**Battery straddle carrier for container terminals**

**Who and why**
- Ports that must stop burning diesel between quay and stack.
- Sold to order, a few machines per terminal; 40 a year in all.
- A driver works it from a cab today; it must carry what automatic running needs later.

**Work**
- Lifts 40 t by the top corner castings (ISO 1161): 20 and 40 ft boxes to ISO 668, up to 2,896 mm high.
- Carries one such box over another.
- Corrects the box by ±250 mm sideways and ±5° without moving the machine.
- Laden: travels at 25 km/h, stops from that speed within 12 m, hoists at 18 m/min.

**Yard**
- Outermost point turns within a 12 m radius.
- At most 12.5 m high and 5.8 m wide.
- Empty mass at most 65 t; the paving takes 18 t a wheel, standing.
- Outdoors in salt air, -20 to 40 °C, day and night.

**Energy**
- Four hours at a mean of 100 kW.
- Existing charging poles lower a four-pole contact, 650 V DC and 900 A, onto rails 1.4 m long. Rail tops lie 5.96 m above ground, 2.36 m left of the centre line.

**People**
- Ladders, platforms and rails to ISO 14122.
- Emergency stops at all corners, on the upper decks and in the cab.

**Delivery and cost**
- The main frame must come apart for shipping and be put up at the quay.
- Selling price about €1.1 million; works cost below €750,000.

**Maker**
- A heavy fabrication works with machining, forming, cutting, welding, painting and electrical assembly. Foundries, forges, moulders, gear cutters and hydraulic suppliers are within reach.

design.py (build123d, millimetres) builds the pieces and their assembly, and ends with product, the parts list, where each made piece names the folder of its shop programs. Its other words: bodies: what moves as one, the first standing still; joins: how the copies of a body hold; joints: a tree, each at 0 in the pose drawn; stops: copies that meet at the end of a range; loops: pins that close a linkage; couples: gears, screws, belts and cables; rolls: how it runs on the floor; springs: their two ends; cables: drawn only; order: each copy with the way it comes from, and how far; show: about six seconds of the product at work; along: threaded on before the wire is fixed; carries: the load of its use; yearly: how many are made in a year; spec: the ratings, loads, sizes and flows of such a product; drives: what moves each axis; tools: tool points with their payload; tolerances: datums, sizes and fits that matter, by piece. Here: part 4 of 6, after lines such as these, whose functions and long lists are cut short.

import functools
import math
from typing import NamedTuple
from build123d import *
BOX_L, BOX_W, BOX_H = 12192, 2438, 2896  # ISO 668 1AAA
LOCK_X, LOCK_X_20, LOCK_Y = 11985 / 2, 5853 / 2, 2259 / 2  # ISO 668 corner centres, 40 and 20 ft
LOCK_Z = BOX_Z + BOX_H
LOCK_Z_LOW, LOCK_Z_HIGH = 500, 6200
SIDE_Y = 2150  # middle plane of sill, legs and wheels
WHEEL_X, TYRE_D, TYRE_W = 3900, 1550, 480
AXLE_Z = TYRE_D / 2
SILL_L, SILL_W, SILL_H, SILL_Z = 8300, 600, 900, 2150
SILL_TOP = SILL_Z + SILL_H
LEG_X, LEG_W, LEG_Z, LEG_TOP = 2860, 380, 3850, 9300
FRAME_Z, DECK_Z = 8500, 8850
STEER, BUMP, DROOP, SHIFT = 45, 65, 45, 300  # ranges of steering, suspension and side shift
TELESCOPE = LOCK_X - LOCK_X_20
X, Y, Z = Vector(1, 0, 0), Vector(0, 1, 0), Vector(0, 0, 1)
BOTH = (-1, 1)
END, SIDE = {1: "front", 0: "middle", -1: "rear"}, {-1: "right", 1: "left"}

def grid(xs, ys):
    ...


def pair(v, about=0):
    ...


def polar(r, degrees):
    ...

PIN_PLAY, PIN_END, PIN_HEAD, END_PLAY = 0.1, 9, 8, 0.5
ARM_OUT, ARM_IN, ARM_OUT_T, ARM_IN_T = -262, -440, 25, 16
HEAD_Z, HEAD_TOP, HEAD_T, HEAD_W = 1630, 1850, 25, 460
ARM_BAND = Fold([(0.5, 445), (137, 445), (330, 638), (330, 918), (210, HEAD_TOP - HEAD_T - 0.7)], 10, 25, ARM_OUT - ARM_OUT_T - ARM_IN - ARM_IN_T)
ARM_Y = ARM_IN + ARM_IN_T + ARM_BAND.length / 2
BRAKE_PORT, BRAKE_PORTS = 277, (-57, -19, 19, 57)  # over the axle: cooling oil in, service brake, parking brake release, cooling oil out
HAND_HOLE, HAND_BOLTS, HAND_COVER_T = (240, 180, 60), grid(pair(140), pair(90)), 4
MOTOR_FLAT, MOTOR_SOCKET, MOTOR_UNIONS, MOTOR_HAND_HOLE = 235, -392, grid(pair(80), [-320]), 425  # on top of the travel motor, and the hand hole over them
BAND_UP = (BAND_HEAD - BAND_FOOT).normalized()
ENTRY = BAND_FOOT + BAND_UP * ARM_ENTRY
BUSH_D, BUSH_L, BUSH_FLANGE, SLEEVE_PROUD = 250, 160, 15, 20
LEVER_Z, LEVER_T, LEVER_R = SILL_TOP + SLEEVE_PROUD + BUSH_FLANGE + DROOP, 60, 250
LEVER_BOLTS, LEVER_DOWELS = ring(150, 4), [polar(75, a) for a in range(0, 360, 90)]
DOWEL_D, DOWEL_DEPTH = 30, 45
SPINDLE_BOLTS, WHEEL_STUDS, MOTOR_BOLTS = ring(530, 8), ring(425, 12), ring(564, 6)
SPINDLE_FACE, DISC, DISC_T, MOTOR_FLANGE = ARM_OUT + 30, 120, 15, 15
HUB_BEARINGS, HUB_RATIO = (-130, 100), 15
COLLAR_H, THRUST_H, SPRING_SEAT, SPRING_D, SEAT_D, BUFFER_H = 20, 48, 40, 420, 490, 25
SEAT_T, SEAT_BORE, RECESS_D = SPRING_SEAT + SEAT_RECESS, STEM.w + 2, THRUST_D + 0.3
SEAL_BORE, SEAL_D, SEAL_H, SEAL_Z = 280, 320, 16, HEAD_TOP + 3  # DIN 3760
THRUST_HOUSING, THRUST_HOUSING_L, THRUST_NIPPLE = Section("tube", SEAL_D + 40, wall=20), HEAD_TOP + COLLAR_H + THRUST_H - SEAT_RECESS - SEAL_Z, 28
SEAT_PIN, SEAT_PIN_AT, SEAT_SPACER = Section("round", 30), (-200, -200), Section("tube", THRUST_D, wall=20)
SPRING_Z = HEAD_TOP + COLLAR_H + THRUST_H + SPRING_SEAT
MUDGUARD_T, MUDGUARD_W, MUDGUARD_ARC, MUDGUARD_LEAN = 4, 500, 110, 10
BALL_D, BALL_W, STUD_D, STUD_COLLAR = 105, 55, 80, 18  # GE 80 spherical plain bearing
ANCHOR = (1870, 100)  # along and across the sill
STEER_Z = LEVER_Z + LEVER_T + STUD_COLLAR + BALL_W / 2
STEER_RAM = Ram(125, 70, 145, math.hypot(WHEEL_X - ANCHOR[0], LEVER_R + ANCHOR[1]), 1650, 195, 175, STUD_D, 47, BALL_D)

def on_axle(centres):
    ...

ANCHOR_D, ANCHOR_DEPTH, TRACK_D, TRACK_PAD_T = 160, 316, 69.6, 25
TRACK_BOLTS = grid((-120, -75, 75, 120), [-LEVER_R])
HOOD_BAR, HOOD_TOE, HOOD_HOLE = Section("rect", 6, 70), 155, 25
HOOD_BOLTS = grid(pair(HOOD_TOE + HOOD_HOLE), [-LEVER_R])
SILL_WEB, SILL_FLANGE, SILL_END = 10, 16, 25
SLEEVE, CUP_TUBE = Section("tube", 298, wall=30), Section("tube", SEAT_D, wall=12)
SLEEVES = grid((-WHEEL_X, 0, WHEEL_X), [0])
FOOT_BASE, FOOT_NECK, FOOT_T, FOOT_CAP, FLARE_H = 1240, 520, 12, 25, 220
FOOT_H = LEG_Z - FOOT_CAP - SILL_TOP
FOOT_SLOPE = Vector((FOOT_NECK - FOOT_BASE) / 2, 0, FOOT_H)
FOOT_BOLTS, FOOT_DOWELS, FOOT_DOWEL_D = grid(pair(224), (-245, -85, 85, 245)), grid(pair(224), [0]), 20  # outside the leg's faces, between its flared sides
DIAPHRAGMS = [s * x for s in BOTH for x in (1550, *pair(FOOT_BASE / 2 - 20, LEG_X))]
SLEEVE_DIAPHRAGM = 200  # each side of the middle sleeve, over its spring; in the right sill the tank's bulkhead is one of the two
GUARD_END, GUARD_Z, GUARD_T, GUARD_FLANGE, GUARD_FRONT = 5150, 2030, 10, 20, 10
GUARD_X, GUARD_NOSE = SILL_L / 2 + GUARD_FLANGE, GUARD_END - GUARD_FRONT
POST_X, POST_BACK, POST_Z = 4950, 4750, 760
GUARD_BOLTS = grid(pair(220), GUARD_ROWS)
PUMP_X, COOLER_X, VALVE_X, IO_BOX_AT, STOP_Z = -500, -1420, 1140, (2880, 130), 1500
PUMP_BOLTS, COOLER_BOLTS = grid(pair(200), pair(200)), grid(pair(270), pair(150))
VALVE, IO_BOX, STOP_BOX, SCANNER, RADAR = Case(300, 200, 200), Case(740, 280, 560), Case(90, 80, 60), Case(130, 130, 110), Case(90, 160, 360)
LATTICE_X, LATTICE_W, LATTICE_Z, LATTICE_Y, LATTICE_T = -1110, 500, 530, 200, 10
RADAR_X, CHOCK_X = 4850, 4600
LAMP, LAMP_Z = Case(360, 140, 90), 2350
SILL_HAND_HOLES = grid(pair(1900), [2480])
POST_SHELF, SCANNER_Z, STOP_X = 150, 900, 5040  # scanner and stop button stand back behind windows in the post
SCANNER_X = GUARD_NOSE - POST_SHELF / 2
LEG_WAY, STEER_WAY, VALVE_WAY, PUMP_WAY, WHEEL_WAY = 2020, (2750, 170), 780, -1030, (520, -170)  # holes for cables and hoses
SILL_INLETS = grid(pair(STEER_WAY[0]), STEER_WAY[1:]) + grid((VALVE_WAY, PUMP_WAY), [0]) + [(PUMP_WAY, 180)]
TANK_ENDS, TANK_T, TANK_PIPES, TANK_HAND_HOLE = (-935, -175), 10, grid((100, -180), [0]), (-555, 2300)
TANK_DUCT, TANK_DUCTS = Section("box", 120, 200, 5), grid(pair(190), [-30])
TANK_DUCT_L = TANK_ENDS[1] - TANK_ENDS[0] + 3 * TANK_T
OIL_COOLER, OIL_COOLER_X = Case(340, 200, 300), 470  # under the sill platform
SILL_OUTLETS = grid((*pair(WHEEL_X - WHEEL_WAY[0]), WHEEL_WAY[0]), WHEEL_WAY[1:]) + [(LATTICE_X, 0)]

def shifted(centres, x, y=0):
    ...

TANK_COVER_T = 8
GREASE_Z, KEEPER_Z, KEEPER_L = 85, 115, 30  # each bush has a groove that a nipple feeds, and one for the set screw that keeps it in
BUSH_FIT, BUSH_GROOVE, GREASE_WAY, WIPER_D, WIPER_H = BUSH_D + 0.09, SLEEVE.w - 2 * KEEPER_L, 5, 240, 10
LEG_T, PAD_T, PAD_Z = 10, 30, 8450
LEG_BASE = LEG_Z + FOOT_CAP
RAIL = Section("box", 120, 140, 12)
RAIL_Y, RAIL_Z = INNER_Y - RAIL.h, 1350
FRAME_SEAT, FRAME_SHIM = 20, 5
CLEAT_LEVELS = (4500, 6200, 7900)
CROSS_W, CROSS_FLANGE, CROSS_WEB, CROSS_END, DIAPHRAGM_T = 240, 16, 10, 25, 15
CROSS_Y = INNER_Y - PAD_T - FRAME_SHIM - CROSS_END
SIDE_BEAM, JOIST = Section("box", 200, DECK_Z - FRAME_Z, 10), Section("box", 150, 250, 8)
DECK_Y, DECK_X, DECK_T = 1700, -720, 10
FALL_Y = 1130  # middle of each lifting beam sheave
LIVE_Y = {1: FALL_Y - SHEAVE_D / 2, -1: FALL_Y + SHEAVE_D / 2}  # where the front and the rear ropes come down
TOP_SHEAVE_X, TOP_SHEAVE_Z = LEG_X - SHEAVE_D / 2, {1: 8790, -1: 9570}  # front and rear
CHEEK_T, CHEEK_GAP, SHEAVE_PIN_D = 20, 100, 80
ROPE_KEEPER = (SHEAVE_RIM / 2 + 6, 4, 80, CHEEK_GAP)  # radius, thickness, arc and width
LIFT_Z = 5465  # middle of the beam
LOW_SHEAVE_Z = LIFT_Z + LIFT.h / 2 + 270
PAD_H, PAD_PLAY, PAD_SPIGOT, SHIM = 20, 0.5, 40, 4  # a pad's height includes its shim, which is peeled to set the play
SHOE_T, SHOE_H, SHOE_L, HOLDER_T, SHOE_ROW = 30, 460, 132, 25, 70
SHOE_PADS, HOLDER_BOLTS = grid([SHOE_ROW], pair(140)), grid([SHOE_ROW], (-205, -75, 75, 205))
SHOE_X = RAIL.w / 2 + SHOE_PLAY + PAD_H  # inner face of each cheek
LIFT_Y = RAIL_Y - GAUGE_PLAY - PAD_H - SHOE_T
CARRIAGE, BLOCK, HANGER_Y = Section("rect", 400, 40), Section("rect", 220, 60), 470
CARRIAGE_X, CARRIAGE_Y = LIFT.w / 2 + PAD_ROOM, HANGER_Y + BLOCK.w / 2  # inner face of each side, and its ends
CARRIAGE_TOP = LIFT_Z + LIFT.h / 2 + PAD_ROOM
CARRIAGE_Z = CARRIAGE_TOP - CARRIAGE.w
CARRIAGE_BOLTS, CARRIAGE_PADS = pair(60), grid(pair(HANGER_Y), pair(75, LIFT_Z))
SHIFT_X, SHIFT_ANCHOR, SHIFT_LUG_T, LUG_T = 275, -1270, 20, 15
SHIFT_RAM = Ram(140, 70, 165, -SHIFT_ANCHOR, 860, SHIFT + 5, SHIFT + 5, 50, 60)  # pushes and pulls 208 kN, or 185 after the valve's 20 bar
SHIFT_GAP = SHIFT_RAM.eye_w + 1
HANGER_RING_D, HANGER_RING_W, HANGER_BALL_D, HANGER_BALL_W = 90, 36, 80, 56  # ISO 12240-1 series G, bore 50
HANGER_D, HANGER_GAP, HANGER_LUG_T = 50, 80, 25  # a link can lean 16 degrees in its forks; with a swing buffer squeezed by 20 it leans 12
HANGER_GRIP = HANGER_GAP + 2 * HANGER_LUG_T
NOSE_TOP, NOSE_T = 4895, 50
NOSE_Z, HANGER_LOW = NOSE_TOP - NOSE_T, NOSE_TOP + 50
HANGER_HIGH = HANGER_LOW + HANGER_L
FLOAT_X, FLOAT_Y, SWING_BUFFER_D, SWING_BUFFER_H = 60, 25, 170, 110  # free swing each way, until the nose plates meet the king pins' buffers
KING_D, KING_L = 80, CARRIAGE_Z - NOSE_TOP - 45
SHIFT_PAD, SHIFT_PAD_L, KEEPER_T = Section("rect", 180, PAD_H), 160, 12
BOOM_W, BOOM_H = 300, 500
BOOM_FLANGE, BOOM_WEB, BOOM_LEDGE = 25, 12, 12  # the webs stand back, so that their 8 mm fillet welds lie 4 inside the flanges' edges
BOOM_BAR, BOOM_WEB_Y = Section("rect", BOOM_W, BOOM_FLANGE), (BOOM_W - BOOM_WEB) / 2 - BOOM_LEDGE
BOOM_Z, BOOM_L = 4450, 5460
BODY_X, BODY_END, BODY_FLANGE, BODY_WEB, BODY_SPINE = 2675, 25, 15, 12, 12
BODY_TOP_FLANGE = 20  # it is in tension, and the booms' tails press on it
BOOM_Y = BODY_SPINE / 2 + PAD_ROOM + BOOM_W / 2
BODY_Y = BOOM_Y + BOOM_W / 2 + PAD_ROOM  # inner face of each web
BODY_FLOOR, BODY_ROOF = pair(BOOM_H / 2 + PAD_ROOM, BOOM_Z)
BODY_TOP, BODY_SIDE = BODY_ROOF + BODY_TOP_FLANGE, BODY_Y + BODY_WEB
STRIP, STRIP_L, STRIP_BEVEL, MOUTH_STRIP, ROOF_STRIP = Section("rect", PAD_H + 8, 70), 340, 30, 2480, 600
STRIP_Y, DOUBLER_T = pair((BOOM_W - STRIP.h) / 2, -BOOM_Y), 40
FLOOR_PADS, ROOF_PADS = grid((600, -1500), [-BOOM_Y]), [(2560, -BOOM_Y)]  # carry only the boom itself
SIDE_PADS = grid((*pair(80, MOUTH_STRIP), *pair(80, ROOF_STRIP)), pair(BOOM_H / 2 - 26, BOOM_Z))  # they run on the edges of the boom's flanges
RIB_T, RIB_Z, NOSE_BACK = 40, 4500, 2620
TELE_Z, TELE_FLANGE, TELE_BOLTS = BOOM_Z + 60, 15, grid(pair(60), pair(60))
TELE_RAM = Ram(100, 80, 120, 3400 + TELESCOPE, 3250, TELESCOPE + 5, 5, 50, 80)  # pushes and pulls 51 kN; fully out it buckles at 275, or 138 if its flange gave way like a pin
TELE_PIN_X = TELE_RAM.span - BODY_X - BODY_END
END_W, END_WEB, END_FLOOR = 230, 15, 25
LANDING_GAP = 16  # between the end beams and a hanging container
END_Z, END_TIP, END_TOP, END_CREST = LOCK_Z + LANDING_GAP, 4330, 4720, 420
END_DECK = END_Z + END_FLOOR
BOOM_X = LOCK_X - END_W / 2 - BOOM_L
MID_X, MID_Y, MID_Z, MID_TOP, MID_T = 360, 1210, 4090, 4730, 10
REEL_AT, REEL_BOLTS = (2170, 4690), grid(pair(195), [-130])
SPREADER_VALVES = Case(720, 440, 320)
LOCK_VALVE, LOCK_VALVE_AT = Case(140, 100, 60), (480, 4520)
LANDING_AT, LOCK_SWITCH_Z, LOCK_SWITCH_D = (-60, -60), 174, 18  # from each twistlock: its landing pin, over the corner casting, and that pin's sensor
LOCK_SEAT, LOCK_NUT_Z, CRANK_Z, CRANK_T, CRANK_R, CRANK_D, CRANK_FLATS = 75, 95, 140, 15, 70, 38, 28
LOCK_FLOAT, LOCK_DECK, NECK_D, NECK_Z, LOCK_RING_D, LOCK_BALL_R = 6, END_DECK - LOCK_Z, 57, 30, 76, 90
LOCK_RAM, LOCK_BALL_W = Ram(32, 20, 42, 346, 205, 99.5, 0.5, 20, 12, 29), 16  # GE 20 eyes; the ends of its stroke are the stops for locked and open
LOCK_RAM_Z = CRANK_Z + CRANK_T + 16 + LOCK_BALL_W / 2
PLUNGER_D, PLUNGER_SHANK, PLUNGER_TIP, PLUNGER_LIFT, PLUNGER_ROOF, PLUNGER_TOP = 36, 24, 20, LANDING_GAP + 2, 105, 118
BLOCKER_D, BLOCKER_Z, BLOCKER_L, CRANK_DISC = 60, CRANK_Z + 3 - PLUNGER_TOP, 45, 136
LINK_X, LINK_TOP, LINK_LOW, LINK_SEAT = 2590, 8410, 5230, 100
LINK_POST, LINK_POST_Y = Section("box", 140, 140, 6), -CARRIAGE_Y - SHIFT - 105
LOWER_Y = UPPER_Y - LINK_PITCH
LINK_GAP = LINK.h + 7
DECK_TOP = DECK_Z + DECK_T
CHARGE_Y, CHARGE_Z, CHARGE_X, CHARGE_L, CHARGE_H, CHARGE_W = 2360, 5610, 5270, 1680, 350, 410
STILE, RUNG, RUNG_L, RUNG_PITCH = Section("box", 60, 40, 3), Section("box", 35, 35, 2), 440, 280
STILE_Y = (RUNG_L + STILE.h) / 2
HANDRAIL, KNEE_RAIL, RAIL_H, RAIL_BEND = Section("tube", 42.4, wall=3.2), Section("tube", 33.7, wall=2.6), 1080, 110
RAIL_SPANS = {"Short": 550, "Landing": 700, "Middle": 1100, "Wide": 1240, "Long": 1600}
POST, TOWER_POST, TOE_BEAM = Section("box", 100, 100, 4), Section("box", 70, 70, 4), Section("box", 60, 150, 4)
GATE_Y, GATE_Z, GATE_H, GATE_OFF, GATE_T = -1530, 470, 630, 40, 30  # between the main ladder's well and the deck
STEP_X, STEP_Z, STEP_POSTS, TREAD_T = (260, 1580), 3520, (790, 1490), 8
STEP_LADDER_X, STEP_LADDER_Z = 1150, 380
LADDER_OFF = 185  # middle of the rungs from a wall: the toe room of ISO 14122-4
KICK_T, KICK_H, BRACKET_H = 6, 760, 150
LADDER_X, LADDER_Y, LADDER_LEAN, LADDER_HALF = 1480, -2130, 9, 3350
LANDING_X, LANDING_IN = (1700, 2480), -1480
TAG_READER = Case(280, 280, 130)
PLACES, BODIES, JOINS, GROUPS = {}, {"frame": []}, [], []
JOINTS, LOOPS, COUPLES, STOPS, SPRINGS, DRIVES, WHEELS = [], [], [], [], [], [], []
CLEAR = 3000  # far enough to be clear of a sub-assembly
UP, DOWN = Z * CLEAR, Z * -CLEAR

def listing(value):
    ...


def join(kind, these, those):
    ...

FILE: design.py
class Bench:
    """A sub-assembly and its steps. Places are given for the front left corner, about origin; sx and sy mirror them."""

    def __init__(self, name, body="frame", sx=1, sy=1, origin=(0, 0, 0), steps=None):
        self.name, self.body, self.sx, self.sy, self.origin = name, body, sx, sy, Vector(origin)
        self.steps = [] if steps is None else steps

    def about(self, origin=(0, 0, 0), sx=1, sy=1):
        return Bench(self.name, self.body, self.sx * sx, self.sy * sy, origin, self.steps)

    def aside(self, name, body=None):
        return Bench(name, body or self.body, self.sx, self.sy, self.origin)

    def way(self, v):
        v = Vector(v)
        return Vector(self.sx * v.X, self.sy * v.Y, v.Z)

    def at(self, p):
        return self.way(self.origin + Vector(p))

    def flat(self, p, u=X, v=Y):
        """The piece's X and Y along u and v."""
        return Plane(self.at(p), x_dir=self.way(u), z_dir=self.way(u).cross(self.way(v))).location

    def axial(self, p, w=Z, u=None):
        """The piece's Z along w, and its X along u."""
        return Plane(self.at(p), x_dir=self.way(u or (Y if abs(w.X) > 0.5 else X)), z_dir=self.way(w)).location

    def copy(self, piece, place, body=None):
        PLACES.setdefault(piece, []).append(place)
        BODIES.setdefault(body or self.body, []).append(name := f"{piece}-{len(PLACES[piece])}")
        return name

    def step(self, names, way):
        moves = [self.way(v) for v in listing(way)]
        self.steps.append({"put": names, **({"path": moves} if moves[1:] else {"from": moves[0].normalized(), "travel": moves[0].length})})
        return names

    def put(self, piece, places, way=UP, body=None, **joins):
        names = self.step([self.copy(piece, place, body) for place in listing(places)], way)
        for kind, others in joins.items():
            join(kind, names, others)
        return names if isinstance(places, list) else names[0]

    def unit(self, way, *parts):
        return self.step([self.copy(*part) for part in parts], way)

    def bolts(self, size, points, w=Z, then=()):
        return self.put(f"Nylon patch bolt {size}", [self.axial(p, w) for p in points], [w * (int(size.split("x")[1]) + 5), *then] if then else w * CLEAR)

    def mount(self, piece, case, p, w=Z, u=X, way=None, then=()):
        name, *_ = self.unit(way or w * CLEAR, *[(part, self.axial(p, w, u)) for part in listing(piece)])
        self.bolts("M10x20", [Vector(p) + u * a + w.cross(u) * b + w * case.lug for a, b in case.holes], w, then)
        return name

    def clip(self, d, stud, p, w=Z, then=(), body=None):
        return self.put(f"Circlip {d}", self.axial(Vector(p) + w * END_PLAY, w), [w * 30, *then] if then else w * CLEAR, body, snap=stud)

    def pin(self, piece, d, grip, p, w, into, then=()):
        """A headed pin about p that points along w, pressed into the piece under its head, and its circlip."""
        name = self.put(piece, self.axial(Vector(p) - w * (grip / 2), w), [w * -(grip + 20), *then] if then else w * -CLEAR, press=into)
        self.clip(d, name, Vector(p) + w * (grip / 2), w, then)
        return name

    def pads(self, kind, points, w, wall, way, shim=None):
        """Wear pads on their shims, their spigots along w."""
        places = [self.axial(p, w) for p in points]
        self.put(f"{shim or kind} shim", places, way)
        self.put(f"{kind} pad", places, way, press=wall)

    def earth(self, p, w, u):
        """A lug that points along u, under a bolt of its own on a masked spot."""
        self.put("Earth lug", self.axial(p, w, u), [w * 100, DOWN] if w != Z else UP)
        self.bolts("M8x10", [Vector(p) + w * 2], w, [w * 100, DOWN] if w != Z else ())

    def take(self, other, way=UP):
        GROUPS.append({"group": other.name, "steps": other.steps})
        self.step([f"@{other.name}"], way)

    def joint(self, name, kind, on, moves, p, axis, **more):
        JOINTS.append({"name": name, "type": kind, "on": on, "moves": moves, "at": self.at(p), "axis": axis, **more})

    def cylinder(self, name, piece, ram, on, moves, tail, tip, way, ports=1):
        """A cylinder pinned between two bodies, its ports to the left (1) or right (-1)."""
        along = (Vector(tip) - Vector(tail)).normalized()
        place, barrel, rod = self.flat(tail, along, Z.cross(along) * ports), f"{name} barrel", f"{name} rod"
        balls = [(f"{piece} ball", self.axial(p), body) for p, body in ((tail, on), (tip, moves)) if ram.ball]
        names = self.unit(way, (f"{piece} barrel", place, barrel), (f"{piece} rod", place, rod), *balls)
        self.joint(f"{name} swing", "ball" if ram.ball else "hinge", on, barrel, tail, Z)
        self.joint(f"{name} stroke", "slide", barrel, rod, tip, self.way(along))
        LOOPS.append({"between": [rod, moves], "at": self.at(tip), "axis": Z, **({"type": "ball"} if ram.ball else {})})
        return names[:2]


def drive(joint, by, rated, peak, speed):
    DRIVES.append({"joint": joint, "by": by, "rated": rated, "peak": peak, "speed": speed, "brake": True})  # on a cylinder the brake is its shut valve


def railing(bench, kind, p, along, floor, bars=(RAIL_H / 2,)):
    rail = bench.put(f"{kind} handrail", bench.flat(p, along, Z), weld=floor)
    start = Vector(p) - along * ((RAIL_SPANS[kind] - HANDRAIL.w) / 2)
    bench.put(f"{kind} knee bar", [bench.axial(start + Z * z, along, Z) for z in bars], [Z.cross(along) * 35, UP], weld=rail)


def ladder(bench, stile, foot, across, rungs, up=Z):
    """Two stiles from foot, and rungs at those distances along them."""
    foot, depth = Vector(foot), across.cross(up)
    first = bench.put(stile, bench.axial(foot - across * STILE_Y, up, depth), up * CLEAR)
    steps = bench.put("Rung", [bench.axial(foot - across * (RUNG_L / 2) + up * s, across, depth) for s in rungs], across * CLEAR, weld=first)
    return [first, bench.put(stile, bench.axial(foot + across * STILE_Y, up, depth), across * CLEAR, weld=steps)]


def wall_ladder(b, name, stile, foot, out, wall, wall_z, floor, floor_z):
    """An upright ladder in front of a wall that passes over foot and faces out, up to a floor."""
    foot, across, steps = Vector(foot), out.cross(Z), b.aside(name)
    middle, spots = Vector(foot.X, foot.Y, wall_z), grid(pair(STILE_Y + (STILE.h + TREAD_T) / 2), pair((KICK_H - BRACKET_H) / 2 - 10))
    kick = b.put("Ladder kick plate", b.flat(middle + out * (KICK_T / 2), across, Z), out * CLEAR, weld=wall)
    brackets = b.put("Ladder bracket", [b.flat(middle + across * a + Z * z, Z, out) for a, z in spots], out * CLEAR, weld=kick)
    height = floor_z - round(foot.Z)
    stiles = ladder(steps, stile, foot + out * LADDER_OFF, across, range(height - RUNG_PITCH - 10, 0, -RUNG_PITCH))
    b.take(steps, out * CLEAR)
    for upright, its_brackets in zip(stiles, (brackets[:2], brackets[2:])):
        join("weld", upright, its_brackets)
    b.put("Ladder top step", b.flat((foot.X, foot.Y, floor_z + TREAD_T / 2), across, out), weld=[floor, *stiles])
    return stiles


def hand_hole(b, p):
    """The cover on a wall that faces -Y."""
    b.put("Hand hole cover", b.flat(Vector(p) - Y * (HAND_COVER_T / 2), X, Z), Y * -CLEAR)
    b.bolts("M8x16", [Vector(p) + (x, -HAND_COVER_T, z) for x, z in HAND_BOLTS], -Y)


def wheel_arm(b, driven, sprung):
    axle = Vector(0, 0, AXLE_Z)
    hub_plate = b.put("Arm hub plate", b.flat((0, ARM_OUT - ARM_OUT_T / 2, 0), X, Z))
    bands = [b.put("Arm band", b.flat((0, ARM_Y, 0), X * s, Z), Y * -CLEAR, weld=hub_plate) for s in BOTH]
    b.put("Arm diaphragm", b.flat((0, ARM_Y, HEAD_Z + HEAD_T / 2)), Y * -CLEAR, weld=[hub_plate, *bands])
    back = b.put("Arm motor plate" if driven else "Arm back plate", b.flat((0, ARM_IN + ARM_IN_T / 2, 0), X, Z), Y * -CLEAR, weld=bands)
    floor = b.put("Arm head floor", b.flat((0, 0, HEAD_Z + HEAD_T / 2)), weld=hub_plate)
    cheeks = [b.put("Arm head band", b.flat((0, 0, (HEAD_Z + HEAD_TOP) / 2), X * s), weld=[hub_plate, floor]) for s in BOTH]
    top = b.put("Arm head top", b.flat((0, 0, HEAD_TOP - HEAD_T / 2)), weld=[hub_plate, back, *bands, *cheeks])
    stem = b.put("Stem", b.axial((0, 0, HEAD_Z)), weld=[floor, top])
    x, z = polar(1, 90 - MUDGUARD_ARC / 2 + MUDGUARD_LEAN * driven)
    b.put("Mudguard", b.flat(axle, Vector(x, 0, z), Vector(-z, 0, x)), Y * CLEAR, weld=floor)
    out = BAND_UP.cross(Y)
    b.put("Cable grommet", b.axial(ENTRY + out * (ARM_BAND.t / 2), out), out * CLEAR, press=bands[0])
    if not driven:
        hand_hole(b, (0, ARM_IN, AXLE_Z + BRAKE_PORT))
    recess_down = b.flat((0, 0, SPRING_Z - SEAT_T / 2), *(Y, X)[::b.sx * b.sy])
    if driven:
        b.put("Bearing collar", b.axial((0, 0, HEAD_TOP)))
        s, place = b.aside(f"{b.name} spring seat", sprung), b.axial((0, 0, HEAD_TOP + COLLAR_H))
        seat = s.put("Spring seat", recess_down)
        s.put("Seat guide pin", s.axial((*SEAT_PIN_AT, SPRING_Z - SEAT_T)), weld=seat)
        housing = s.put("Thrust bearing housing", s.axial((0, 0, SEAL_Z), Z, Y), DOWN, weld=seat)
        s.put("Grease nipple", s.axial((0, THRUST_HOUSING.w / 2, SEAL_Z + THRUST_NIPPLE), Y), Y * CLEAR)
        race, _ = s.unit(DOWN, ("Stem thrust bearing", place, b.body), ("Stem bearing top ring", place))
        s.put("Thrust bearing seal", s.axial((0, 0, SEAL_Z)), DOWN, press=housing)
        b.take(s)
        join("press", race, stem)
    else:
        spacer = b.put("Seat spacer", b.axial((0, 0, HEAD_TOP)), weld=top)
        seat = b.put("Spring seat", recess_down, weld=spacer)
    buffer = b.put("Bump buffer", b.axial((0, 0, SPRING_Z)), body=sprung, glue=seat)
    return stem, buffer, b.put("Suspension spring", b.axial((0, 0, SPRING_Z)), body=sprung)


def wheel_unit(side, end, cup, bush):
    name, driven, axle = f"{END[end]} {SIDE[side.sy]}", bool(end), Vector(0, 0, AXLE_Z)
    arm, wheel, rotor, kind = f"{name} arm", f"{name} wheel", f"{name} rotor", "Reducer" if end else "Idler"
    here = side.about((WHEEL_X * driven, SIDE_Y, 0), sx=end or 1)
    b = here.aside(f"{name} wheel unit", arm)
    travel, sprung = f"{name} suspension", f"{name} spring seat" if driven else arm
    stem, buffer, spring = wheel_arm(b, driven, sprung)
    place, bearings = b.axial(axle, Y), [b.axial(axle + Y * y, Y * s) for y, s in zip(HUB_BEARINGS, (1, -1))]
    hub, *_, sun = b.unit(Y * CLEAR, (f"{kind} hub", place, wheel), *[(f"{kind} {part}", place) for part in ("spindle", "brake", "face seal")],
                          *[(f"{kind} bearing cone", p) for p in bearings], *[(f"{kind} bearing cup", p, wheel) for p in bearings],
                          *[("Reducer sun shaft", place, rotor)] * driven)
    b.bolts("M24x55", [(x, SPINDLE_FACE, z) for x, z in on_axle(SPINDLE_BOLTS)], Y)
    _, tyre = b.unit(Y * CLEAR, ("Rim", place, wheel), ("Tyre", place, wheel))
    b.put("Wheel nut", [b.axial((x, DISC + DISC_T, z), Y) for x, z in on_axle(WHEEL_STUDS)], Y * CLEAR, wheel)
    b.joint(travel, "slide", "frame", sprung, (0, 0, SILL_Z + SILL_H / 2), Z, range=[-DROOP, BUMP])
    if driven:
        b.joint(f"{name} stem", "hinge", sprung, arm, (0, 0, HEAD_TOP + COLLAR_H + THRUST_H / 2), Z, range=[-STEER, STEER])
    b.joint(wheel, "hinge", arm, wheel, axle, Y)
    WHEELS.append([wheel, tyre])
    if driven:
        motor = b.unit(Y * -CLEAR, ("Travel motor stator", b.axial(axle, Y, X * (-b.sx * b.sy))), ("Travel motor rotor", place, rotor))
        join("press", motor[1], sun)  # a sliding spline, which lets the motor come off
        b.bolts("M16x35", [(x, ARM_IN - MOTOR_FLANGE, z) for x, z in on_axle(MOTOR_BOLTS)], -Y)
        b.put("Motor plug", b.axial((0, MOTOR_SOCKET, AXLE_Z + MOTOR_FLAT)), [Z * 150, Y * -CLEAR])
        hand_hole(b, (0, ARM_IN, AXLE_Z + MOTOR_HAND_HOLE))
        b.joint(rotor, "hinge", arm, rotor, axle + Y * ARM_Y, Y)
        COUPLES.append({"follows": rotor, "drive": wheel, "ratio": HUB_RATIO, "between": [sun, hub], "unit": True})
        drive(wheel, motor, 11500, 26000, 615)
    here.take(b, DOWN)
    here.put("Lever dowel", [here.axial((x, y, LEVER_Z - DOWEL_DEPTH)) for x, y in LEVER_DOWELS], body=arm, press=stem)
    lever = here.aside(f"{name} lever", arm) if driven else here
    blade = lever.put("Steering lever", here.flat((0, 0, LEVER_Z + LEVER_T / 2)), body=arm)
    if driven:
        stud = lever.put("Lever stud", here.axial((0, -LEVER_R, LEVER_Z + LEVER_T)), weld=blade)
        here.take(lever)
    else:
        here.put("Track bush", here.axial((0, -LEVER_R, LEVER_Z)), body=arm, press=blade)
    here.put("Nylon patch bolt M24x100", [here.axial((x, y, LEVER_Z + LEVER_T)) for x, y in LEVER_BOLTS], body=arm)
    STOPS.extend([{"joint": travel, "at": BUMP, "between": [buffer, cup]}, {"joint": travel, "at": -DROOP, "between": [blade, bush]}])
    SPRINGS.append({"copy": spring, "from": [sprung, here.at((0, 0, SPRING_Z))], "to": ["frame", here.at((0, 0, SILL_Z))]})
    return stud if driven else None


def steering(side, end, anchor, stud):
    name, b = f"{END[end]} {SIDE[side.sy]}", side.about((0, SIDE_Y, 0), sx=end)
    tail, tip = Vector(*ANCHOR, STEER_Z), Vector(WHEEL_X, -LEVER_R, STEER_Z)
    ram = b.cylinder(f"{name} steering", "Steering cylinder", STEER_RAM, "frame", f"{name} arm", tail, tip, [Z * 120, tip - tail, UP])
    b.clip(STUD_D, anchor, tail + Z * (BALL_W / 2))
    b.clip(STUD_D, stud, tip + Z * (BALL_W / 2), body=f"{name} arm")
    drive(f"{name} stem", ram, 21000, 30000, 15)


def end_guard(side, end):
    here, radar = side.about((0, SIDE_Y, 0), sx=end), end > 0 > side.sy
    b = here.aside(f"{END[end]} {SIDE[side.sy]} guard")
    flange = b.put("Guard flange", b.flat((GUARD_X - GUARD_FLANGE / 2, 0, 0), Y, Z))
    sides = b.put("Guard side", [b.flat((0, y, 0), X, Z) for y in pair((SILL_W - GUARD_T) / 2)], weld=flange)
    floor, top = [b.put("Guard deck", b.flat((0, 0, z)), weld=[flange, *sides]) for z in (GUARD_Z + GUARD_T / 2, SILL_TOP - GUARD_T / 2)]
    shelf, stop, lamp = Vector(SCANNER_X, 0, SCANNER_Z), Vector(STOP_X, 0, STOP_Z), Vector(STOP_X, 0, LAMP_Z)
    _, *backs = b.put("Post shelf", [b.flat(shelf - Z * (GUARD_T / 2), Y, X), *[b.flat(p - X * (GUARD_T / 2), Y, Z) for p in (stop, lamp)]], X * CLEAR, weld=sides)
    for p, back in zip((stop, lamp), backs):
        b.put("Guard grommet", b.axial(p - X * GUARD_T, -X), [X * -30, Z * 200, X * CLEAR], press=back)
    for deck, z, w in [(floor, GUARD_Z + GUARD_T, Z)] + [(top, SILL_TOP - GUARD_T, -Z)] * radar:
        b.put("Guard grommet", b.axial((RADAR_X, 0, z), w), [w * 30, X * CLEAR], press=deck)
    b.put("Guard front", b.flat((GUARD_END - GUARD_FRONT / 2, 0, 0), Y, Z), weld=[top, *sides])
    b.put("Guard post", b.flat((0, 0, (GUARD_Z + POST_Z) / 2), Y, X), DOWN, weld=[floor, *sides])
    if end < 0:
        b.put("Chock holder", b.flat((CHOCK_X, 0, SILL_TOP), X, Z), weld=top)
    b.mount("Laser scanner", SCANNER, shelf, u=Y, way=[Z * 15, X * CLEAR], then=[X * CLEAR])
    b.unit(X * CLEAR, *[(f"Emergency stop {part}", b.axial(stop, X)) for part in ("box", "button")])
    b.bolts("M10x20", [stop + (STOP_BOX.lug, y, 0) for y, _ in STOP_BOX.holes], X)
    b.mount("Driving lamp", LAMP, lamp, X, Y)
    if radar:
        b.mount("Radar sensor", RADAR, (RADAR_X, 0, SILL_TOP))
    here.take(b, X * CLEAR)
    for s in BOTH:
        here.bolts("M24x55", [(GUARD_X, y, z) for y, z in GUARD_BOLTS if y * s > 0], X, [X * 70, Y * s * 600])
    return top


def sill_platform(b, top, web):
    posts = b.put("Platform post", [b.axial((x, y, SILL_TOP)) for x, y in grid(STEP_POSTS, pair(225))], weld=top)
    floor = b.put("Sill platform", b.flat((sum(STEP_X) / 2, 0, STEP_Z), Y, Z), weld=posts)
    for post, y in zip(posts, pair(225)):
        b.put("Platform brace", b.flat((STEP_POSTS[0] - POST.w / 2, y, STEP_Z - TREAD_T), X, Z), [X * -600, UP], weld=[post, floor])
    railing(b, "Short", (STEP_X[0] + 305, 260, STEP_Z), X, floor)
    railing(b, "Middle", (STEP_X[0] + 600, -260, STEP_Z), X, floor, (100, RAIL_H / 2))
    b.put("Grab loop", b.flat((LADDER_X - 60, 263, STEP_Z), X, Z), weld=floor)
    wall_ladder(b, "step ladder", "Step ladder stile", (STEP_LADDER_X, SILL_W / 2, STEP_LADDER_Z), Y, web, SILL_Z + SILL_H / 2, floor, STEP_Z)


def oil_tank(b, bottom):
    z = SILL_Z + SILL_H / 2
    bulkheads = b.put("Tank bulkhead", [b.flat((x, 0, z), Y, Z) for x in TANK_ENDS], weld=bottom)
    b.put("Tank duct", [b.axial(((sum(TANK_ENDS) - TANK_DUCT_L) / 2, y, z + up), X) for y, up in TANK_DUCTS], X * CLEAR, weld=bulkheads)
    return bulkheads


def side_frame(sy):
    b = Bench(f"{SIDE[sy]} side frame", sy=sy, origin=(0, SIDE_Y, 0))
    bottom = b.put("Sill bottom flange", b.flat((0, 0, SILL_Z + SILL_FLANGE / 2)))
    bulkheads = oil_tank(b, bottom) if sy < 0 else []
    spots = [*DIAPHRAGMS, *([SLEEVE_DIAPHRAGM] if bulkheads else pair(SLEEVE_DIAPHRAGM))]
    diaphragms = b.put("Sill diaphragm", [b.flat((x, 0, SILL_Z + SILL_H / 2), Y, Z) for x in spots], weld=bottom) + bulkheads
    webs = [b.put(web, b.flat((0, s * (SILL_W - SILL_WEB) / 2, 0), X, Z), Y * s * CLEAR, weld=[bottom, *diaphragms]) for s, web in zip(BOTH, ("Sill inner web", "Sill web"))]
    decks = [b.put("Anchor deck", b.flat((s * ANCHOR[0], 0, SILL_TOP - ANCHOR_DEPTH + SILL_FLANGE / 2), X * s), weld=webs) for s in BOTH]
    anchors = [b.put("Steering anchor", b.axial((x, ANCHOR[1], SILL_TOP)), weld=deck) for x, deck in zip(pair(ANCHOR[0]), decks)]
    top = b.put("Sill top flange", b.flat((0, 0, SILL_TOP - SILL_FLANGE / 2)), weld=webs + anchors + bulkheads)
    b.put("Sill end plate", [b.flat((x, 0, 0), Y, Z) for x in pair((SILL_L - SILL_END) / 2)], weld=[bottom, top, *webs])
    sleeves = b.put("Wheel sleeve", [b.axial((x, 0, SILL_Z - SLEEVE_PROUD), Z, -Y) for x, _ in SLEEVES], weld=[bottom, top])
    cups = b.put("Spring cup", [b.axial((x, 0, SILL_Z), -Z) for x, _ in SLEEVES], DOWN, weld=bottom)
    for end in BOTH:
        foot, slope = b.about((LEG_X, SIDE_Y, SILL_TOP), sx=end), FOOT_SLOPE.normalized()
        cheeks = [foot.put("Foot cheek", foot.flat((0, s * (SILL_W - FOOT_T) / 2, 0), X, Z), weld=web) for s, web in zip(BOTH, webs)]
        slopes = [foot.put("Foot slope", foot.flat((s * (FOOT_BASE / 2 - 10), 0, 0), Y * -s, Vector(s * slope.X, 0, slope.Z)), weld=[top, *cheeks]) for s in BOTH]
        cap = foot.put("Foot cap", foot.flat((0, 0, FOOT_H + FOOT_CAP / 2)), weld=cheeks + slopes)
        foot.put("Sill guide", foot.axial((0, -(SILL_W + RAIL.h) / 2, RAIL_Z - SILL_TOP)), Y * -CLEAR, weld=[webs[0], cheeks[0]])
        foot.put("Foot dowel", [foot.axial((*p, FOOT_H)) for p in FOOT_DOWELS], press=cap)
    b.put("Sill grommet", [b.axial((*p, SILL_Z), -Z) for p in SILL_OUTLETS], DOWN, press=bottom)
    for x, y in SILL_INLETS:
        b.put("Sill grommet", b.axial((x, y, SILL_TOP)), [Z * 300, Y * -80, X * (-x / 2), UP] if abs(x) > LEG_WAY else UP, press=top)
    b.put("Slot grommet", [b.axial((x, 0, SILL_TOP), Z, X * sy) for x in pair(LEG_WAY)], press=top)
    cover = Vector(TANK_HAND_HOLE[0], -SILL_W / 2, TANK_HAND_HOLE[1])
    if sy > 0:
        hand_hole(b, cover)
    else:
        b.put("Tank cover", b.axial(cover, -Y, -X), Y * -CLEAR)
        b.bolts("M8x16", [cover + (x, -TANK_COVER_T, z) for x, z in HAND_BOLTS], -Y)
        b.mount("Oil cooler", OIL_COOLER, (OIL_COOLER_X, 0, SILL_TOP), u=Y)
        sill_platform(b, top, webs[1])
        lattice = b.put("Lattice side", [b.flat((LATTICE_X, y, 0), X, Z) for y in pair(LATTICE_Y)], DOWN, weld=bottom)
        b.put("Lattice floor", b.flat((LATTICE_X, 0, LATTICE_Z - LATTICE_T / 2)), DOWN, weld=lattice)
        b.mount("Transponder reader", TAG_READER, (LATTICE_X, 0, LATTICE_Z - LATTICE_T), -Z)
    for x, z in SILL_HAND_HOLES:
        hand_hole(b, (x, -SILL_W / 2, z))
    track, studs = b.aside(f"{SIDE[sy]} track post"), {}
    foot = track.put("Track post pad", b.flat((0, 0, SILL_TOP + TRACK_PAD_T / 2)))
    track.put("Track post", b.axial((0, -LEVER_R, SILL_TOP)), weld=foot)
    b.take(track)
    b.bolts("M16x40", [(*p, SILL_TOP + TRACK_PAD_T) for p in TRACK_BOLTS])
    for end, sleeve, cup in zip((-1, 0, 1), sleeves, cups):
        for z, w in ((SILL_Z - SLEEVE_PROUD, Z), (SILL_TOP + SLEEVE_PROUD, -Z)):
            mouth = Vector(end * WHEEL_X, 0, z)
            bush = b.put("Stem bush", b.axial(mouth, w), w * -CLEAR, press=sleeve)
            b.put("Stem wiper", b.axial(mouth + w * (WIPER_H - BUSH_FLANGE), -w), w * -CLEAR, press=bush)
            for piece, depth in (("Nylon patch set screw", KEEPER_Z), ("Grease nipple", GREASE_Z)):
                b.put(piece, b.axial(mouth + w * depth - Y * (SLEEVE.w / 2), -Y), Y * -CLEAR)
        studs[end] = wheel_unit(b, end, cup, bush)
    b.put("Track post hood", b.flat((0, -LEVER_R, SILL_TOP), X, Z), Y * -CLEAR)
    b.bolts("M10x20", [(*p, SILL_TOP + HOOD_BAR.w) for p in HOOD_BOLTS], then=[Y * -CLEAR])
    for end, anchor in zip(BOTH, anchors):
        steering(b, end, anchor, studs[end])
    guards = [end_guard(b, end) for end in BOTH]
    for piece, x, holes in (("Hydraulic power unit" if sy < 0 else "Accumulator station", PUMP_X, PUMP_BOLTS), ("Brake cooling set", COOLER_X, COOLER_BOLTS)):
        b.put(piece, b.axial((x, 0, SILL_TOP)))
        b.bolts("M16x35", [(*p, SILL_TOP + 15) for p in shifted(holes, x)])
    b.mount("Steering valve block", VALVE, (VALVE_X, 0, SILL_TOP), way=Y * -CLEAR, then=[Z * 220, Y * -CLEAR])
    b.mount("Sill junction box", IO_BOX, (*IO_BOX_AT, SILL_Z), -Z, way=Y * CLEAR, then=[Y * CLEAR])
    return b, guards[1]


def leg(main, sx, sy):
    here = main.about((LEG_X, SIDE_Y, 0), sx, sy)
    b = here.aside(f"{END[sx]} {SIDE[sy]} leg")
    base = b.put("Leg base", b.flat((0, 0, LEG_Z + FOOT_CAP / 2)))
    inner = b.put("Leg side", b.flat((0, (LEG_T - SILL_W) / 2, 0), X, Z), weld=base)
    diaphragms = b.put("Leg diaphragm", [b.flat((0, 0, z)) for z in (CHARGE_Z, FRAME_Z)], Y * CLEAR, weld=inner)
    faces = [b.put("Leg face", b.flat((s * (LEG_W - LEG_T) / 2, 0, 0), Y, Z), X * s * CLEAR, weld=[base, inner, *diaphragms]) for s in BOTH]
    outer = b.put("Leg side", b.flat((0, (SILL_W - LEG_T) / 2, 0), X, Z), Y * CLEAR, weld=[base, *faces])
    cap = b.put("Leg cap", b.flat((0, 0, LEG_TOP - LEG_T / 2)), weld=[inner, outer, *faces])
    b.put("Leg pad", b.flat((0, -(SILL_W + PAD_T) / 2, 0), X, Z), Y * -CLEAR, weld=inner)
    guide = b.put("Leg guide", b.axial((0, -(SILL_W + RAIL.h) / 2, LEG_Z)), Y * -CLEAR, weld=inner)
    b.put("Frame seat", b.flat((0, -(SILL_W + RAIL.h) / 2, PAD_Z - FRAME_SEAT / 2)), Y * -CLEAR, weld=guide)
    b.put("Cable clamp", [b.flat((-LEG_W / 2, 0, z), -X) for z in CLEAT_LEVELS], X * -CLEAR, weld=faces[0])
    here.take(b)
    for s in BOTH:
        here.bolts("M24x50", [(x, y, LEG_BASE) for x, y in FOOT_BOLTS if x * s > 0], Z, [X * s * 150, UP * 2])
    return cap, faces[1]


def rope_keeper(b, centre, u, v, way, cheeks):
    """Over the quarter of a sheave between u and v."""
    c, s = polar(1, (90 - ROPE_KEEPER[2]) / 2)
    b.put("Rope keeper", b.flat(centre, u * c + v * s, v * c - u * s), way, weld=cheeks)


def sheave(b, name, on, p, axis, cheek, way, pin_way):
    place = b.axial(p, axis)
    b.unit(way, ("Sheave", place, name), ("Sheave bearing inner ring", place))
    b.pin("Sheave pin", SHEAVE_PIN_D, CHEEK_GAP + 2 * CHEEK_T, p, axis, cheek, pin_way)
    b.joint(name, "hinge", on, name, p, axis)


def landing_pin(corner, name, guide):
    """The sprung pin beside a twistlock, its collar and its sensor."""
    b, foot = Bench(corner.name, name, corner.sx, corner.sy, corner.origin, corner.steps), Vector(*LANDING_AT, 0)
    spring = corner.put("Landing spring", b.axial(foot + Z * LOCK_DECK), DOWN)
    plunger = b.put("Landing pin", b.axial(foot), DOWN)
    collar = b.put("Blocking collar", b.axial(foot + Z * PLUNGER_TOP))
    b.clip(PLUNGER_TIP, plunger, foot + Z * (PLUNGER_TOP + BLOCKER_L))
    corner.put("Landing sensor", b.axial((-END_W / 2, foot.Y, LOCK_SWITCH_Z), -X), X * -CLEAR)
    b.joint(name, "slide", corner.body, name, foot + Z * LOCK_DECK, Z, range=[0, PLUNGER_LIFT], holds_by="load")
    STOPS.extend([{"joint": name, "at": 0, "between": [collar, guide]}, {"joint": name, "at": PLUNGER_LIFT, "between": [plunger, guide]}])
    SPRINGS.append({"copy": spring, "from": [name, b.at(foot + Z * LOCK_DECK)], "to": [corner.body, b.at(foot + Z * PLUNGER_ROOF)]})


def boom(spreader, end):
    name, here = f"{END[end]} telescope", spreader.about(sx=end, sy=end)
    b = here.aside(f"{END[end]} boom", f"{END[end]} boom").about((LOCK_X, 0, 0))
    floor = b.put("End beam floor", b.flat((0, 0, END_Z + END_FLOOR / 2)))
    crank = Vector(*polar(CRANK_R, 45), 0)
    housings = b.put("Twistlock housing", [b.axial((0, y, LOCK_Z)) for y in pair(LOCK_Y)], weld=floor)
    guides = b.put("Landing pin guide", [b.axial((LANDING_AT[0], y, LOCK_Z)) for y in pair(LOCK_Y + LANDING_AT[1])], weld=floor)
    posts = b.put("Lock cylinder post", [b.axial((crank.X, y, END_DECK)) for y in pair(LOCK_Y + crank.Y - LOCK_RAM.span)], weld=floor)
    diaphragms = b.put("End beam diaphragm", [b.flat((0, y, 0), X, Z) for y in pair(BOOM_WEB_Y, -BOOM_Y)], weld=floor)
    webs = b.put("End beam web", [b.flat((x, 0, 0), Y, Z) for x in pair((END_W - END_WEB) / 2)], weld=[floor, *diaphragms])
    b.put("End beam cover", b.flat((0, 0, 0), Y, Z), weld=webs)
    b.put("Corner plate", [b.flat((0, y, 0), X, Z) for y in pair((BOX_W + END_WEB) / 2)], weld=[floor, *webs])
    root = Vector(BOOM_X - LOCK_X, -BOOM_Y, BOOM_Z)
    under = b.put("Boom flange", b.axial(root - Z * ((BOOM_H - BOOM_FLANGE) / 2), X), weld=webs[0])
    walls = b.put("Boom web", [b.flat(root + Y * y, X, Z) for y in pair(BOOM_WEB_Y)], weld=[under, webs[0]])
    b.put("Boom flange", b.axial(root + Z * ((BOOM_H - BOOM_FLANGE) / 2), X), weld=[*walls, webs[0]])
    boss, _ = [b.put("Boom boss", b.axial((TELE_PIN_X - LOCK_X, s * BOOM_W / 2 - BOOM_Y, TELE_Z), Y * -s), Y * s * CLEAR, weld=wall) for s, wall in zip(BOTH, walls)]
    b.mount("Twistlock valve", LOCK_VALVE, (-END_W / 2, *LOCK_VALVE_AT), -X, Y)
    for s, post, housing, guide in zip(BOTH, posts, housings, guides):
        c, lock, plunger = b.about((LOCK_X, LOCK_Y, LOCK_Z), sy=s), f"{END[end]} {SIDE[s * end]} lock", f"{END[end]} {SIDE[s * end]} landing pin"
        rubber = c.put("Centring ring", c.axial((0, 0, LOCK_DECK)), press=housing)
        c.put("Twistlock sleeve", c.axial((0, 0, 0)), DOWN, press=rubber)
        c.put("Twistlock", c.axial((0, 0, 0), Z, Y), DOWN, lock)
        c.unit(UP, ("Twistlock bearing cup", c.axial((0, 0, LOCK_SEAT))), ("Twistlock thrust bearing", c.axial((0, 0, LOCK_SEAT)), lock))
        c.put("Twistlock nut", c.axial((0, 0, LOCK_NUT_Z)), body=lock)
        lever = c.aside(f"{lock} crank", lock)
        arm = lever.put("Twistlock crank", c.flat((0, 0, CRANK_Z + CRANK_T / 2), crank, Z.cross(crank)))
        stud = lever.put("Crank stud", c.axial(crank + Z * (CRANK_Z + CRANK_T)), weld=arm)
        c.take(lever)
        c.put("Crank washer", c.axial((0, 0, CRANK_Z + CRANK_T)), body=lock)
        c.put("Nylon patch bolt M12x25", c.axial((0, 0, CRANK_Z + CRANK_T + 4)), body=lock)
        landing_pin(c, plunger, guide)
        c.joint(lock, "hinge", b.body, lock, (0, 0, LOCK_SEAT / 2), Z * -s, range=[0, 90], after={plunger: LANDING_GAP})
        tip = crank + Z * LOCK_RAM_Z
        tail = tip - Y * LOCK_RAM.span
        drive(lock, c.cylinder(lock, "Lock cylinder", LOCK_RAM, b.body, lock, tail, tip, UP), 300, 400, 90)
        c.clip(LOCK_RAM.pin, post, tail + Z * (LOCK_BALL_W / 2))
        c.clip(LOCK_RAM.pin, stud, tip + Z * (LOCK_BALL_W / 2), body=lock)
    here.take(b, X * CLEAR)
    place = here.flat((-BODY_X - BODY_END, -BOOM_Y, TELE_Z), X, Z)
    ram = here.unit(X * -(TELE_RAM.span + CLEAR), ("Telescope cylinder barrel", place), ("Telescope cylinder rod", place, f"{name} rod"))
    here.bolts("M16x40", [(-BODY_X - BODY_END - TELE_FLANGE, y, z) for y, z in shifted(TELE_BOLTS, -BOOM_Y, TELE_Z)], -X)
    here.joint(name, "slide", "spreader", b.body, (BODY_X, -BOOM_Y, BOOM_Z), X * end, range=[-TELESCOPE, 0])
    here.joint(f"{name} stroke", "slide", "spreader", f"{name} rod", (TELE_RAM.nose - BODY_X - BODY_END, -BOOM_Y, TELE_Z), X * end)
    LOOPS.append({"between": [f"{name} rod", b.body], "at": here.at((TELE_PIN_X, -BOOM_Y, TELE_Z)), "axis": Y})
    drive(name, ram, 45000, 50000, 110)
    return boss, *here.steps[-3:]

def hanger_lugs(b, kind, z, w, seats):
    """A fork for each link, pointing along w; gives the outer lugs, which hold the pins."""
    return [b.put(f"{kind} hanger lug", [b.flat((0, s * y, z), X, w) for y in pair((HANGER_GAP + HANGER_LUG_T) / 2, HANGER_Y)], w * CLEAR, weld=seat)[1] for s, seat in zip(BOTH, seats)]


def spreader():
    b = Bench("spreader", "spreader")
    ends, lugs = [b.about(sx=s, sy=s) for s in BOTH], {}
    bottom = b.put("Spreader bottom flange", b.flat((0, 0, BODY_FLOOR - BODY_FLANGE / 2)))
    spine = b.put("Spreader spine", b.flat((0, 0, 0), X, Z), weld=bottom)
    top = b.put("Spreader top flange", b.flat((0, 0, BODY_ROOF + BODY_TOP_FLANGE / 2)), weld=spine)
    webs = [e.put("Spreader web", e.flat((0, -BODY_Y - BODY_WEB / 2, 0), X, Z), Y * -CLEAR, weld=[bottom, top]) for e in ends]
    for e, web in zip(ends, webs):
        e.put("Spreader mouth", e.flat((BODY_X + BODY_END / 2, 0, 0), Y, Z), X * CLEAR, weld=[bottom, top, *webs])
        e.put("Pad doubler", e.flat((MOUTH_STRIP, -BOOM_Y, BODY_FLOOR - BODY_FLANGE - DOUBLER_T / 2)), DOWN, weld=bottom)
        e.put("Pad doubler", e.flat((ROOF_STRIP, -BOOM_Y, BODY_TOP + DOUBLER_T / 2)), weld=top)
        ribs = [e.put("Nose rib", e.flat((0, y, 0), X, Z), weld=wall) for y, wall in zip(pair(BODY_SIDE + RIB_T / 2), webs[::-e.sy])]
        nose = e.put("Nose plate", e.flat((LEG_X, 0, NOSE_TOP - NOSE_T / 2)), weld=ribs)
        lugs[e.sx] = hanger_lugs(b.about((LEG_X, 0, 0), sx=e.sx), "Lower", HANGER_LOW, Z, [nose, nose])
        e.put("Lifting eye", [e.flat((2480, y, BODY_TOP), X, Z) for y in pair(BODY_Y - 15)], weld=top)
        sides = e.put("Centre housing side", [e.flat((x, 0, 0), -Y, Z) for x in pair(MID_X - 20)], weld=web)
        lid = e.put("Centre housing top", e.flat((0, 0, MID_TOP - MID_T / 2), X, -Y), weld=sides)
        e.put("Centre housing face", e.flat((0, MID_T / 2 - MID_Y, 0), X, Z), weld=[lid, *sides])
    for e, web in zip(ends, webs):
        out = X * 2 * CLEAR
        for y, w, wall in ((-BODY_Y, -Y, web), (-BODY_SPINE / 2, Y, spine)):
            for row, up in enumerate((Z, -Z)):
                e.pads("Guide", [(x, y, z) for x, z in SIDE_PADS[row::2]], w, wall, [w * -100, up * 100, out])
        for x, centres, z, w, flange in ((MOUTH_STRIP, FLOOR_PADS, BODY_FLOOR, -Z, bottom), (ROOF_STRIP, ROOF_PADS, BODY_ROOF, Z, top)):
            e.pads("Slide", [(*p, z) for p in centres], w, flange, [w * -100, out])
            e.put("Wear strip", [e.axial(Vector(x - STRIP_L / 2, y, z) - w * (PAD_H - STRIP.w / 2), X, w) for y in STRIP_Y], [w * -100, out], press=flange)
    first = len(b.steps)
    bosses, booms, cylinders, bolts = zip(*[boom(b, end) for end in BOTH])
    b.steps[first:] = [*cylinders, *bolts, *booms]  # both cylinders go in before the end beams bar their way
    for e, boss in zip(ends, bosses):
        Bench(b.name, f"{END[e.sx]} boom", e.sx, e.sy, steps=b.steps).pin("Boom pin", TELE_RAM.pin, BOOM_W, (TELE_PIN_X, -BOOM_Y, TELE_Z), Y, boss)
        reel = Vector(-REEL_AT[0], -BODY_SIDE, REEL_AT[1])
        e.put("Hose reel", e.axial(reel, -Y), Y * -CLEAR)
        e.bolts("M10x20", [reel + (x, -10, z) for x, z in REEL_BOLTS], -Y)
    b.mount("Spreader valve station", SPREADER_VALVES, (0, 0, BODY_TOP))
    for end in (1, -1):
        lifting_beam(b.about((LEG_X, 0, 0), sx=end), lugs[end])
    return b


def lifting_beam(here, lower_lugs):
    end, lift = END[here.sx], [LOCK_Z_LOW - LOCK_Z, LOCK_Z_HIGH - LOCK_Z]
    b, c = here.aside(f"{end} lifting beam", f"{end} lifting beam"), here.aside(f"{end} carriage", f"{end} carriage")
    if here.sx > 0:
        b.joint("hoist", "slide", "frame", b.body, (0, 0, LIFT_Z), Z, range=lift)
    else:
        b.joint("rear hoist", "turn-slide", "frame", b.body, (0, 0, LIFT_Z), Z, about=X, range={"slide": lift})
    # With a box low between the wheels the controller allows full shift or full steering, not both; the ranges are those of each alone
    b.joint(f"{end} shift", "slide", b.body, c.body, (0, 0, LIFT_Z), Y, range=[-SHIFT, SHIFT])
    beam = b.put("Lifting beam", b.axial((0, -LIFT_Y, LIFT_Z), Y))
    lugs = pair((SHIFT_GAP + SHIFT_LUG_T) / 2, LIFT_Z)
    _, tail_lug = b.put("Beam lug", [b.flat((SHIFT_X, SHIFT_ANCHOR, z)) for z in lugs], X * CLEAR, weld=beam)
    if here.sx > 0:
        post = b.put("Link bracket post", b.axial((0, LINK_POST_Y, LINK_LOW - LINK_SEAT)), DOWN, weld=beam)
        bracket = b.put("Link bracket", b.flat((0, 0, LINK_LOW - LINK_SEAT - 10)), DOWN, weld=post)
        b.put("Lower link lug", [b.flat((LINK_X - LEG_X, y, LINK_LOW), X, Z) for y in pair((LINK_GAP + LUG_T) / 2, LOWER_Y)], weld=bracket)
    for s in BOTH:
        e = b.about(b.origin, sy=s)
        fork = e.put("Beam sheave cheek", [e.flat((x, FALL_Y, 0), Y, Z) for x in pair((CHEEK_GAP + CHEEK_T) / 2)], weld=beam)
        for k in BOTH:
            rope_keeper(e, (0, FALL_Y, LOW_SHEAVE_Z), Y * k, -Z, UP, fork)
        back = e.put("Shoe back", e.flat((0, LIFT_Y + SHOE_T / 2, LIFT_Z), X, Z), weld=beam)
        e.put("Shoe cheek", [e.flat((x, LIFT_Y + SHOE_T, LIFT_Z), Y, Z) for x in pair(SHOE_X + SHOE_T / 2)], weld=back)
        e.pads("Gauge", [(0, LIFT_Y + SHOE_T, LIFT_Z)], -Y, back, Y * CLEAR, "Guide")
        for k in BOTH:
            holder, seat = e.aside(f"{end} {SIDE[s]} shoe's {END[k * e.sx]} holder"), Vector(k * (SHOE_X + SHOE_T), LIFT_Y + SHOE_T, LIFT_Z)
            wall = holder.put("Pad holder", e.flat(seat + X * (k * HOLDER_T / 2), Y, Z))
            holder.pads("Shoe", [seat + (0, *p) for p in SHOE_PADS], X * k, wall, X * k * -CLEAR, "Guide")
            e.take(holder, X * k * CLEAR)
            e.bolts("M16x60", [seat + (k * HOLDER_T, *p) for p in HOLDER_BOLTS], X * k)
        sheave(e, f"{end} {SIDE[s]} beam sheave", b.body, (0, FALL_Y, LOW_SHEAVE_Z), X, fork[0], UP, [UP])
    floors = c.put("Carriage floor", [c.axial((-CARRIAGE_X, y, CARRIAGE_Z + BLOCK.h / 2), X) for y in (-HANGER_Y, 0, HANGER_Y)])
    king = c.put("King pin", c.axial((0, 0, CARRIAGE_Z), -Z), DOWN, weld=floors[1])
    upper_lugs = hanger_lugs(c, "Upper", HANGER_HIGH, -Z, floors[::2])
    sides = c.put("Carriage side", [c.axial((x, -CARRIAGE_Y, CARRIAGE_Z + CARRIAGE.w / 2), Y, Z) for x in pair(CARRIAGE_X + CARRIAGE.h / 2)], weld=floors)
    _, tip_lug = c.put("Carriage lug", [c.flat((SHIFT_X, 0, z)) for z in lugs], X * CLEAR, weld=sides[1])
    for k, side in zip(BOTH, sides):
        c.pads("Guide", [(k * CARRIAGE_X, *p) for p in CARRIAGE_PADS], X * k, side, [X * k * -50, UP])
    c.take(b)
    for s in BOTH:
        lid, y = c.aside(f"{end} {SIDE[s]} carriage top"), s * HANGER_Y
        top = lid.put("Carriage top", c.axial((-CARRIAGE_X - CARRIAGE.h, y, CARRIAGE_TOP + BLOCK.h / 2), X))
        lid.put("Shift pad keeper", c.flat((0, y, CARRIAGE_TOP - KEEPER_T / 2)), DOWN, weld=top)
        c.put("Shift pad", c.axial((0, y - SHIFT_PAD_L / 2, CARRIAGE_TOP - PAD_H / 2), Y))
        c.take(lid)
        c.bolts("M20x90", [(x, y + off, CARRIAGE_TOP + BLOCK.h) for x, off in grid(pair(CARRIAGE_X + CARRIAGE.h / 2), CARRIAGE_BOLTS)])
    tail, tip = (SHIFT_X, SHIFT_ANCHOR, LIFT_Z), (SHIFT_X, 0, LIFT_Z)
    drive(f"{end} shift", c.cylinder(f"{end} shift", "Shift cylinder", SHIFT_RAM, b.body, c.body, tail, tip, X * CLEAR, -1), 185000, 205000, 60)
    for body, p, into in ((b.body, tail, tail_lug), (c.body, tip, tip_lug)):
        Bench(c.name, body, c.sx, c.sy, c.origin, c.steps).pin("Shift pin", SHIFT_RAM.pin, SHIFT_GAP + 2 * SHIFT_LUG_T, p, -Z, into)
    c.put("Swing buffer", c.axial((0, 0, CARRIAGE_Z - KING_L), -Z), DOWN)
    c.clip(KING_D, king, (0, 0, CARRIAGE_Z - KING_L - SWING_BUFFER_H), -Z)
    for s in BOTH:
        link = here.aside(f"{end} {SIDE[s]} hanger", f"{end} {SIDE[s]} hanger")
        eyes = link.put("Hanger link", here.flat((0, s * HANGER_Y, (HANGER_LOW + HANGER_HIGH) / 2), Z, X))
        for body, z in ((here.body, HANGER_LOW), (c.body, HANGER_HIGH)):
            place = here.axial((0, s * HANGER_Y, z), Y)
            race, _ = link.unit(Y * CLEAR, ("Hanger bearing ring", place), ("Hanger bearing ball", place, body))
            join("press", race, eyes)
        here.take(link)
    here.take(c)
    for s, lower, upper in zip(BOTH, lower_lugs, upper_lugs):
        link, low, high = f"{end} {SIDE[s]} hanger", (0, s * HANGER_Y, HANGER_LOW), (0, s * HANGER_Y, HANGER_HIGH)
        for body, p, into in ((here.body, low, lower), (c.body, high, upper)):
            fork = Bench(here.name, body, here.sx, here.sy, here.origin, here.steps)
            fork.put("Hanger spacer", [fork.axial(Vector(p) + Y * (k * HANGER_BALL_W / 2), Y * k) for k in BOTH], X * 2 * CLEAR)
            fork.pin("Hanger pin", HANGER_D, HANGER_GRIP, p, Y * -s, into, [X * 2 * CLEAR])
        here.joint(link, "ball", c.body, link, high, Z)
        if here.sx > 0 > s:
            here.joint("spreader swing", "ball", link, here.body, low, Z)
        else:
            LOOPS.append({"type": "ball", "between": [link, here.body], "at": here.at(low), "axis": Z})


def cross_beam(b):
    front, planes = b.sx > 0, pair((CHEEK_GAP + CHEEK_T) / 2, LIVE_Y[b.sx])
    bottom, uprights, stiffeners, cheeks = b.put("Cross beam bottom flange", b.flat((0, 0, FRAME_Z + CROSS_FLANGE / 2))), [], [], {}
    for s in BOTH:
        beam = DECK_Y - SIDE_BEAM.w / 2
        spots = [*pair((SIDE_BEAM.w - DIAPHRAGM_T) / 2, beam), *planes, *([] if front else [FALL_Y])]
        diaphragms = b.put("Cross beam diaphragm", [b.flat((0, s * y, (FRAME_Z + LEG_TOP) / 2), X, Z) for y in spots], weld=bottom)
        uprights += diaphragms
        stiffeners.append(b.put("Cross beam stiffener", b.flat((0, s * beam, DECK_Z - SIDE_BEAM.wall / 2)), weld=diaphragms[:2]))
    near, far = (b.flat((x, 0, 0), Y, Z) for x in pair((CROSS_W - CROSS_WEB) / 2))
    lid, inside = b.flat((0, 0, LEG_TOP - CROSS_FLANGE / 2)), [bottom, *uprights, *stiffeners]
    if front:
        webs = [b.put("Cross beam sheave web", near, weld=inside), b.put("Cross beam web", far, weld=inside)]
        top = b.put("Cross beam top flange", lid, weld=webs)
    else:  # the rear sheaves' cheeks stand on the top flange, so it is welded to the diaphragms under them, and the outer web shuts the box
        webs = [b.put("Cross beam web", near, weld=inside)]
        top = b.put("Cross beam top flange", lid, weld=webs + uprights)
        webs.append(b.put("Cross beam web", far, X * CLEAR, weld=[bottom, top]))
    b.put("Cross beam end plate", [b.flat((0, y, 0), X, Z) for y in pair(CROSS_Y + CROSS_END / 2)], weld=[bottom, top, *webs])
    for s in BOTH:
        fork = b.put("Front sheave cheek" if front else "Top sheave cheek", [b.flat((-LEG_X, s * y, 0), X, Z) for y in planes], weld=webs[0] if front else [top, webs[0]])
        rope_keeper(b, (TOP_SHEAVE_X - LEG_X, s * LIVE_Y[b.sx], TOP_SHEAVE_Z[b.sx]), X, Z, X * -1000, fork)
        cheeks[s] = fork[0]
    return bottom, top, *webs, cheeks


def gate(b, beams):
    posts = [b.put("Gate post", b.axial((x, GATE_Y, DECK_TOP + TOE_BEAM.h)), weld=beam) for x, beam in zip(LANDING_X, beams)]
    pivot = (LANDING_X[1], GATE_Y + TOWER_POST.w / 2 + GATE_OFF, DECK_TOP + GATE_Z + GATE_H)
    hinge, leaf = b.unit(UP, ("Gate hinge", b.axial(pivot, -Z, -X)), ("Gate leaf", b.axial(pivot, -Z, -X), "gate"))
    join("weld", hinge, posts[1])
    b.joint("gate", "hinge", "frame", "gate", pivot, -Z, range=[0, 90], holds_by="hand")
    STOPS.extend([{"joint": "gate", "at": 0, "between": [leaf, posts[0]]}, {"joint": "gate", "at": 90, "between": [leaf, hinge]}])
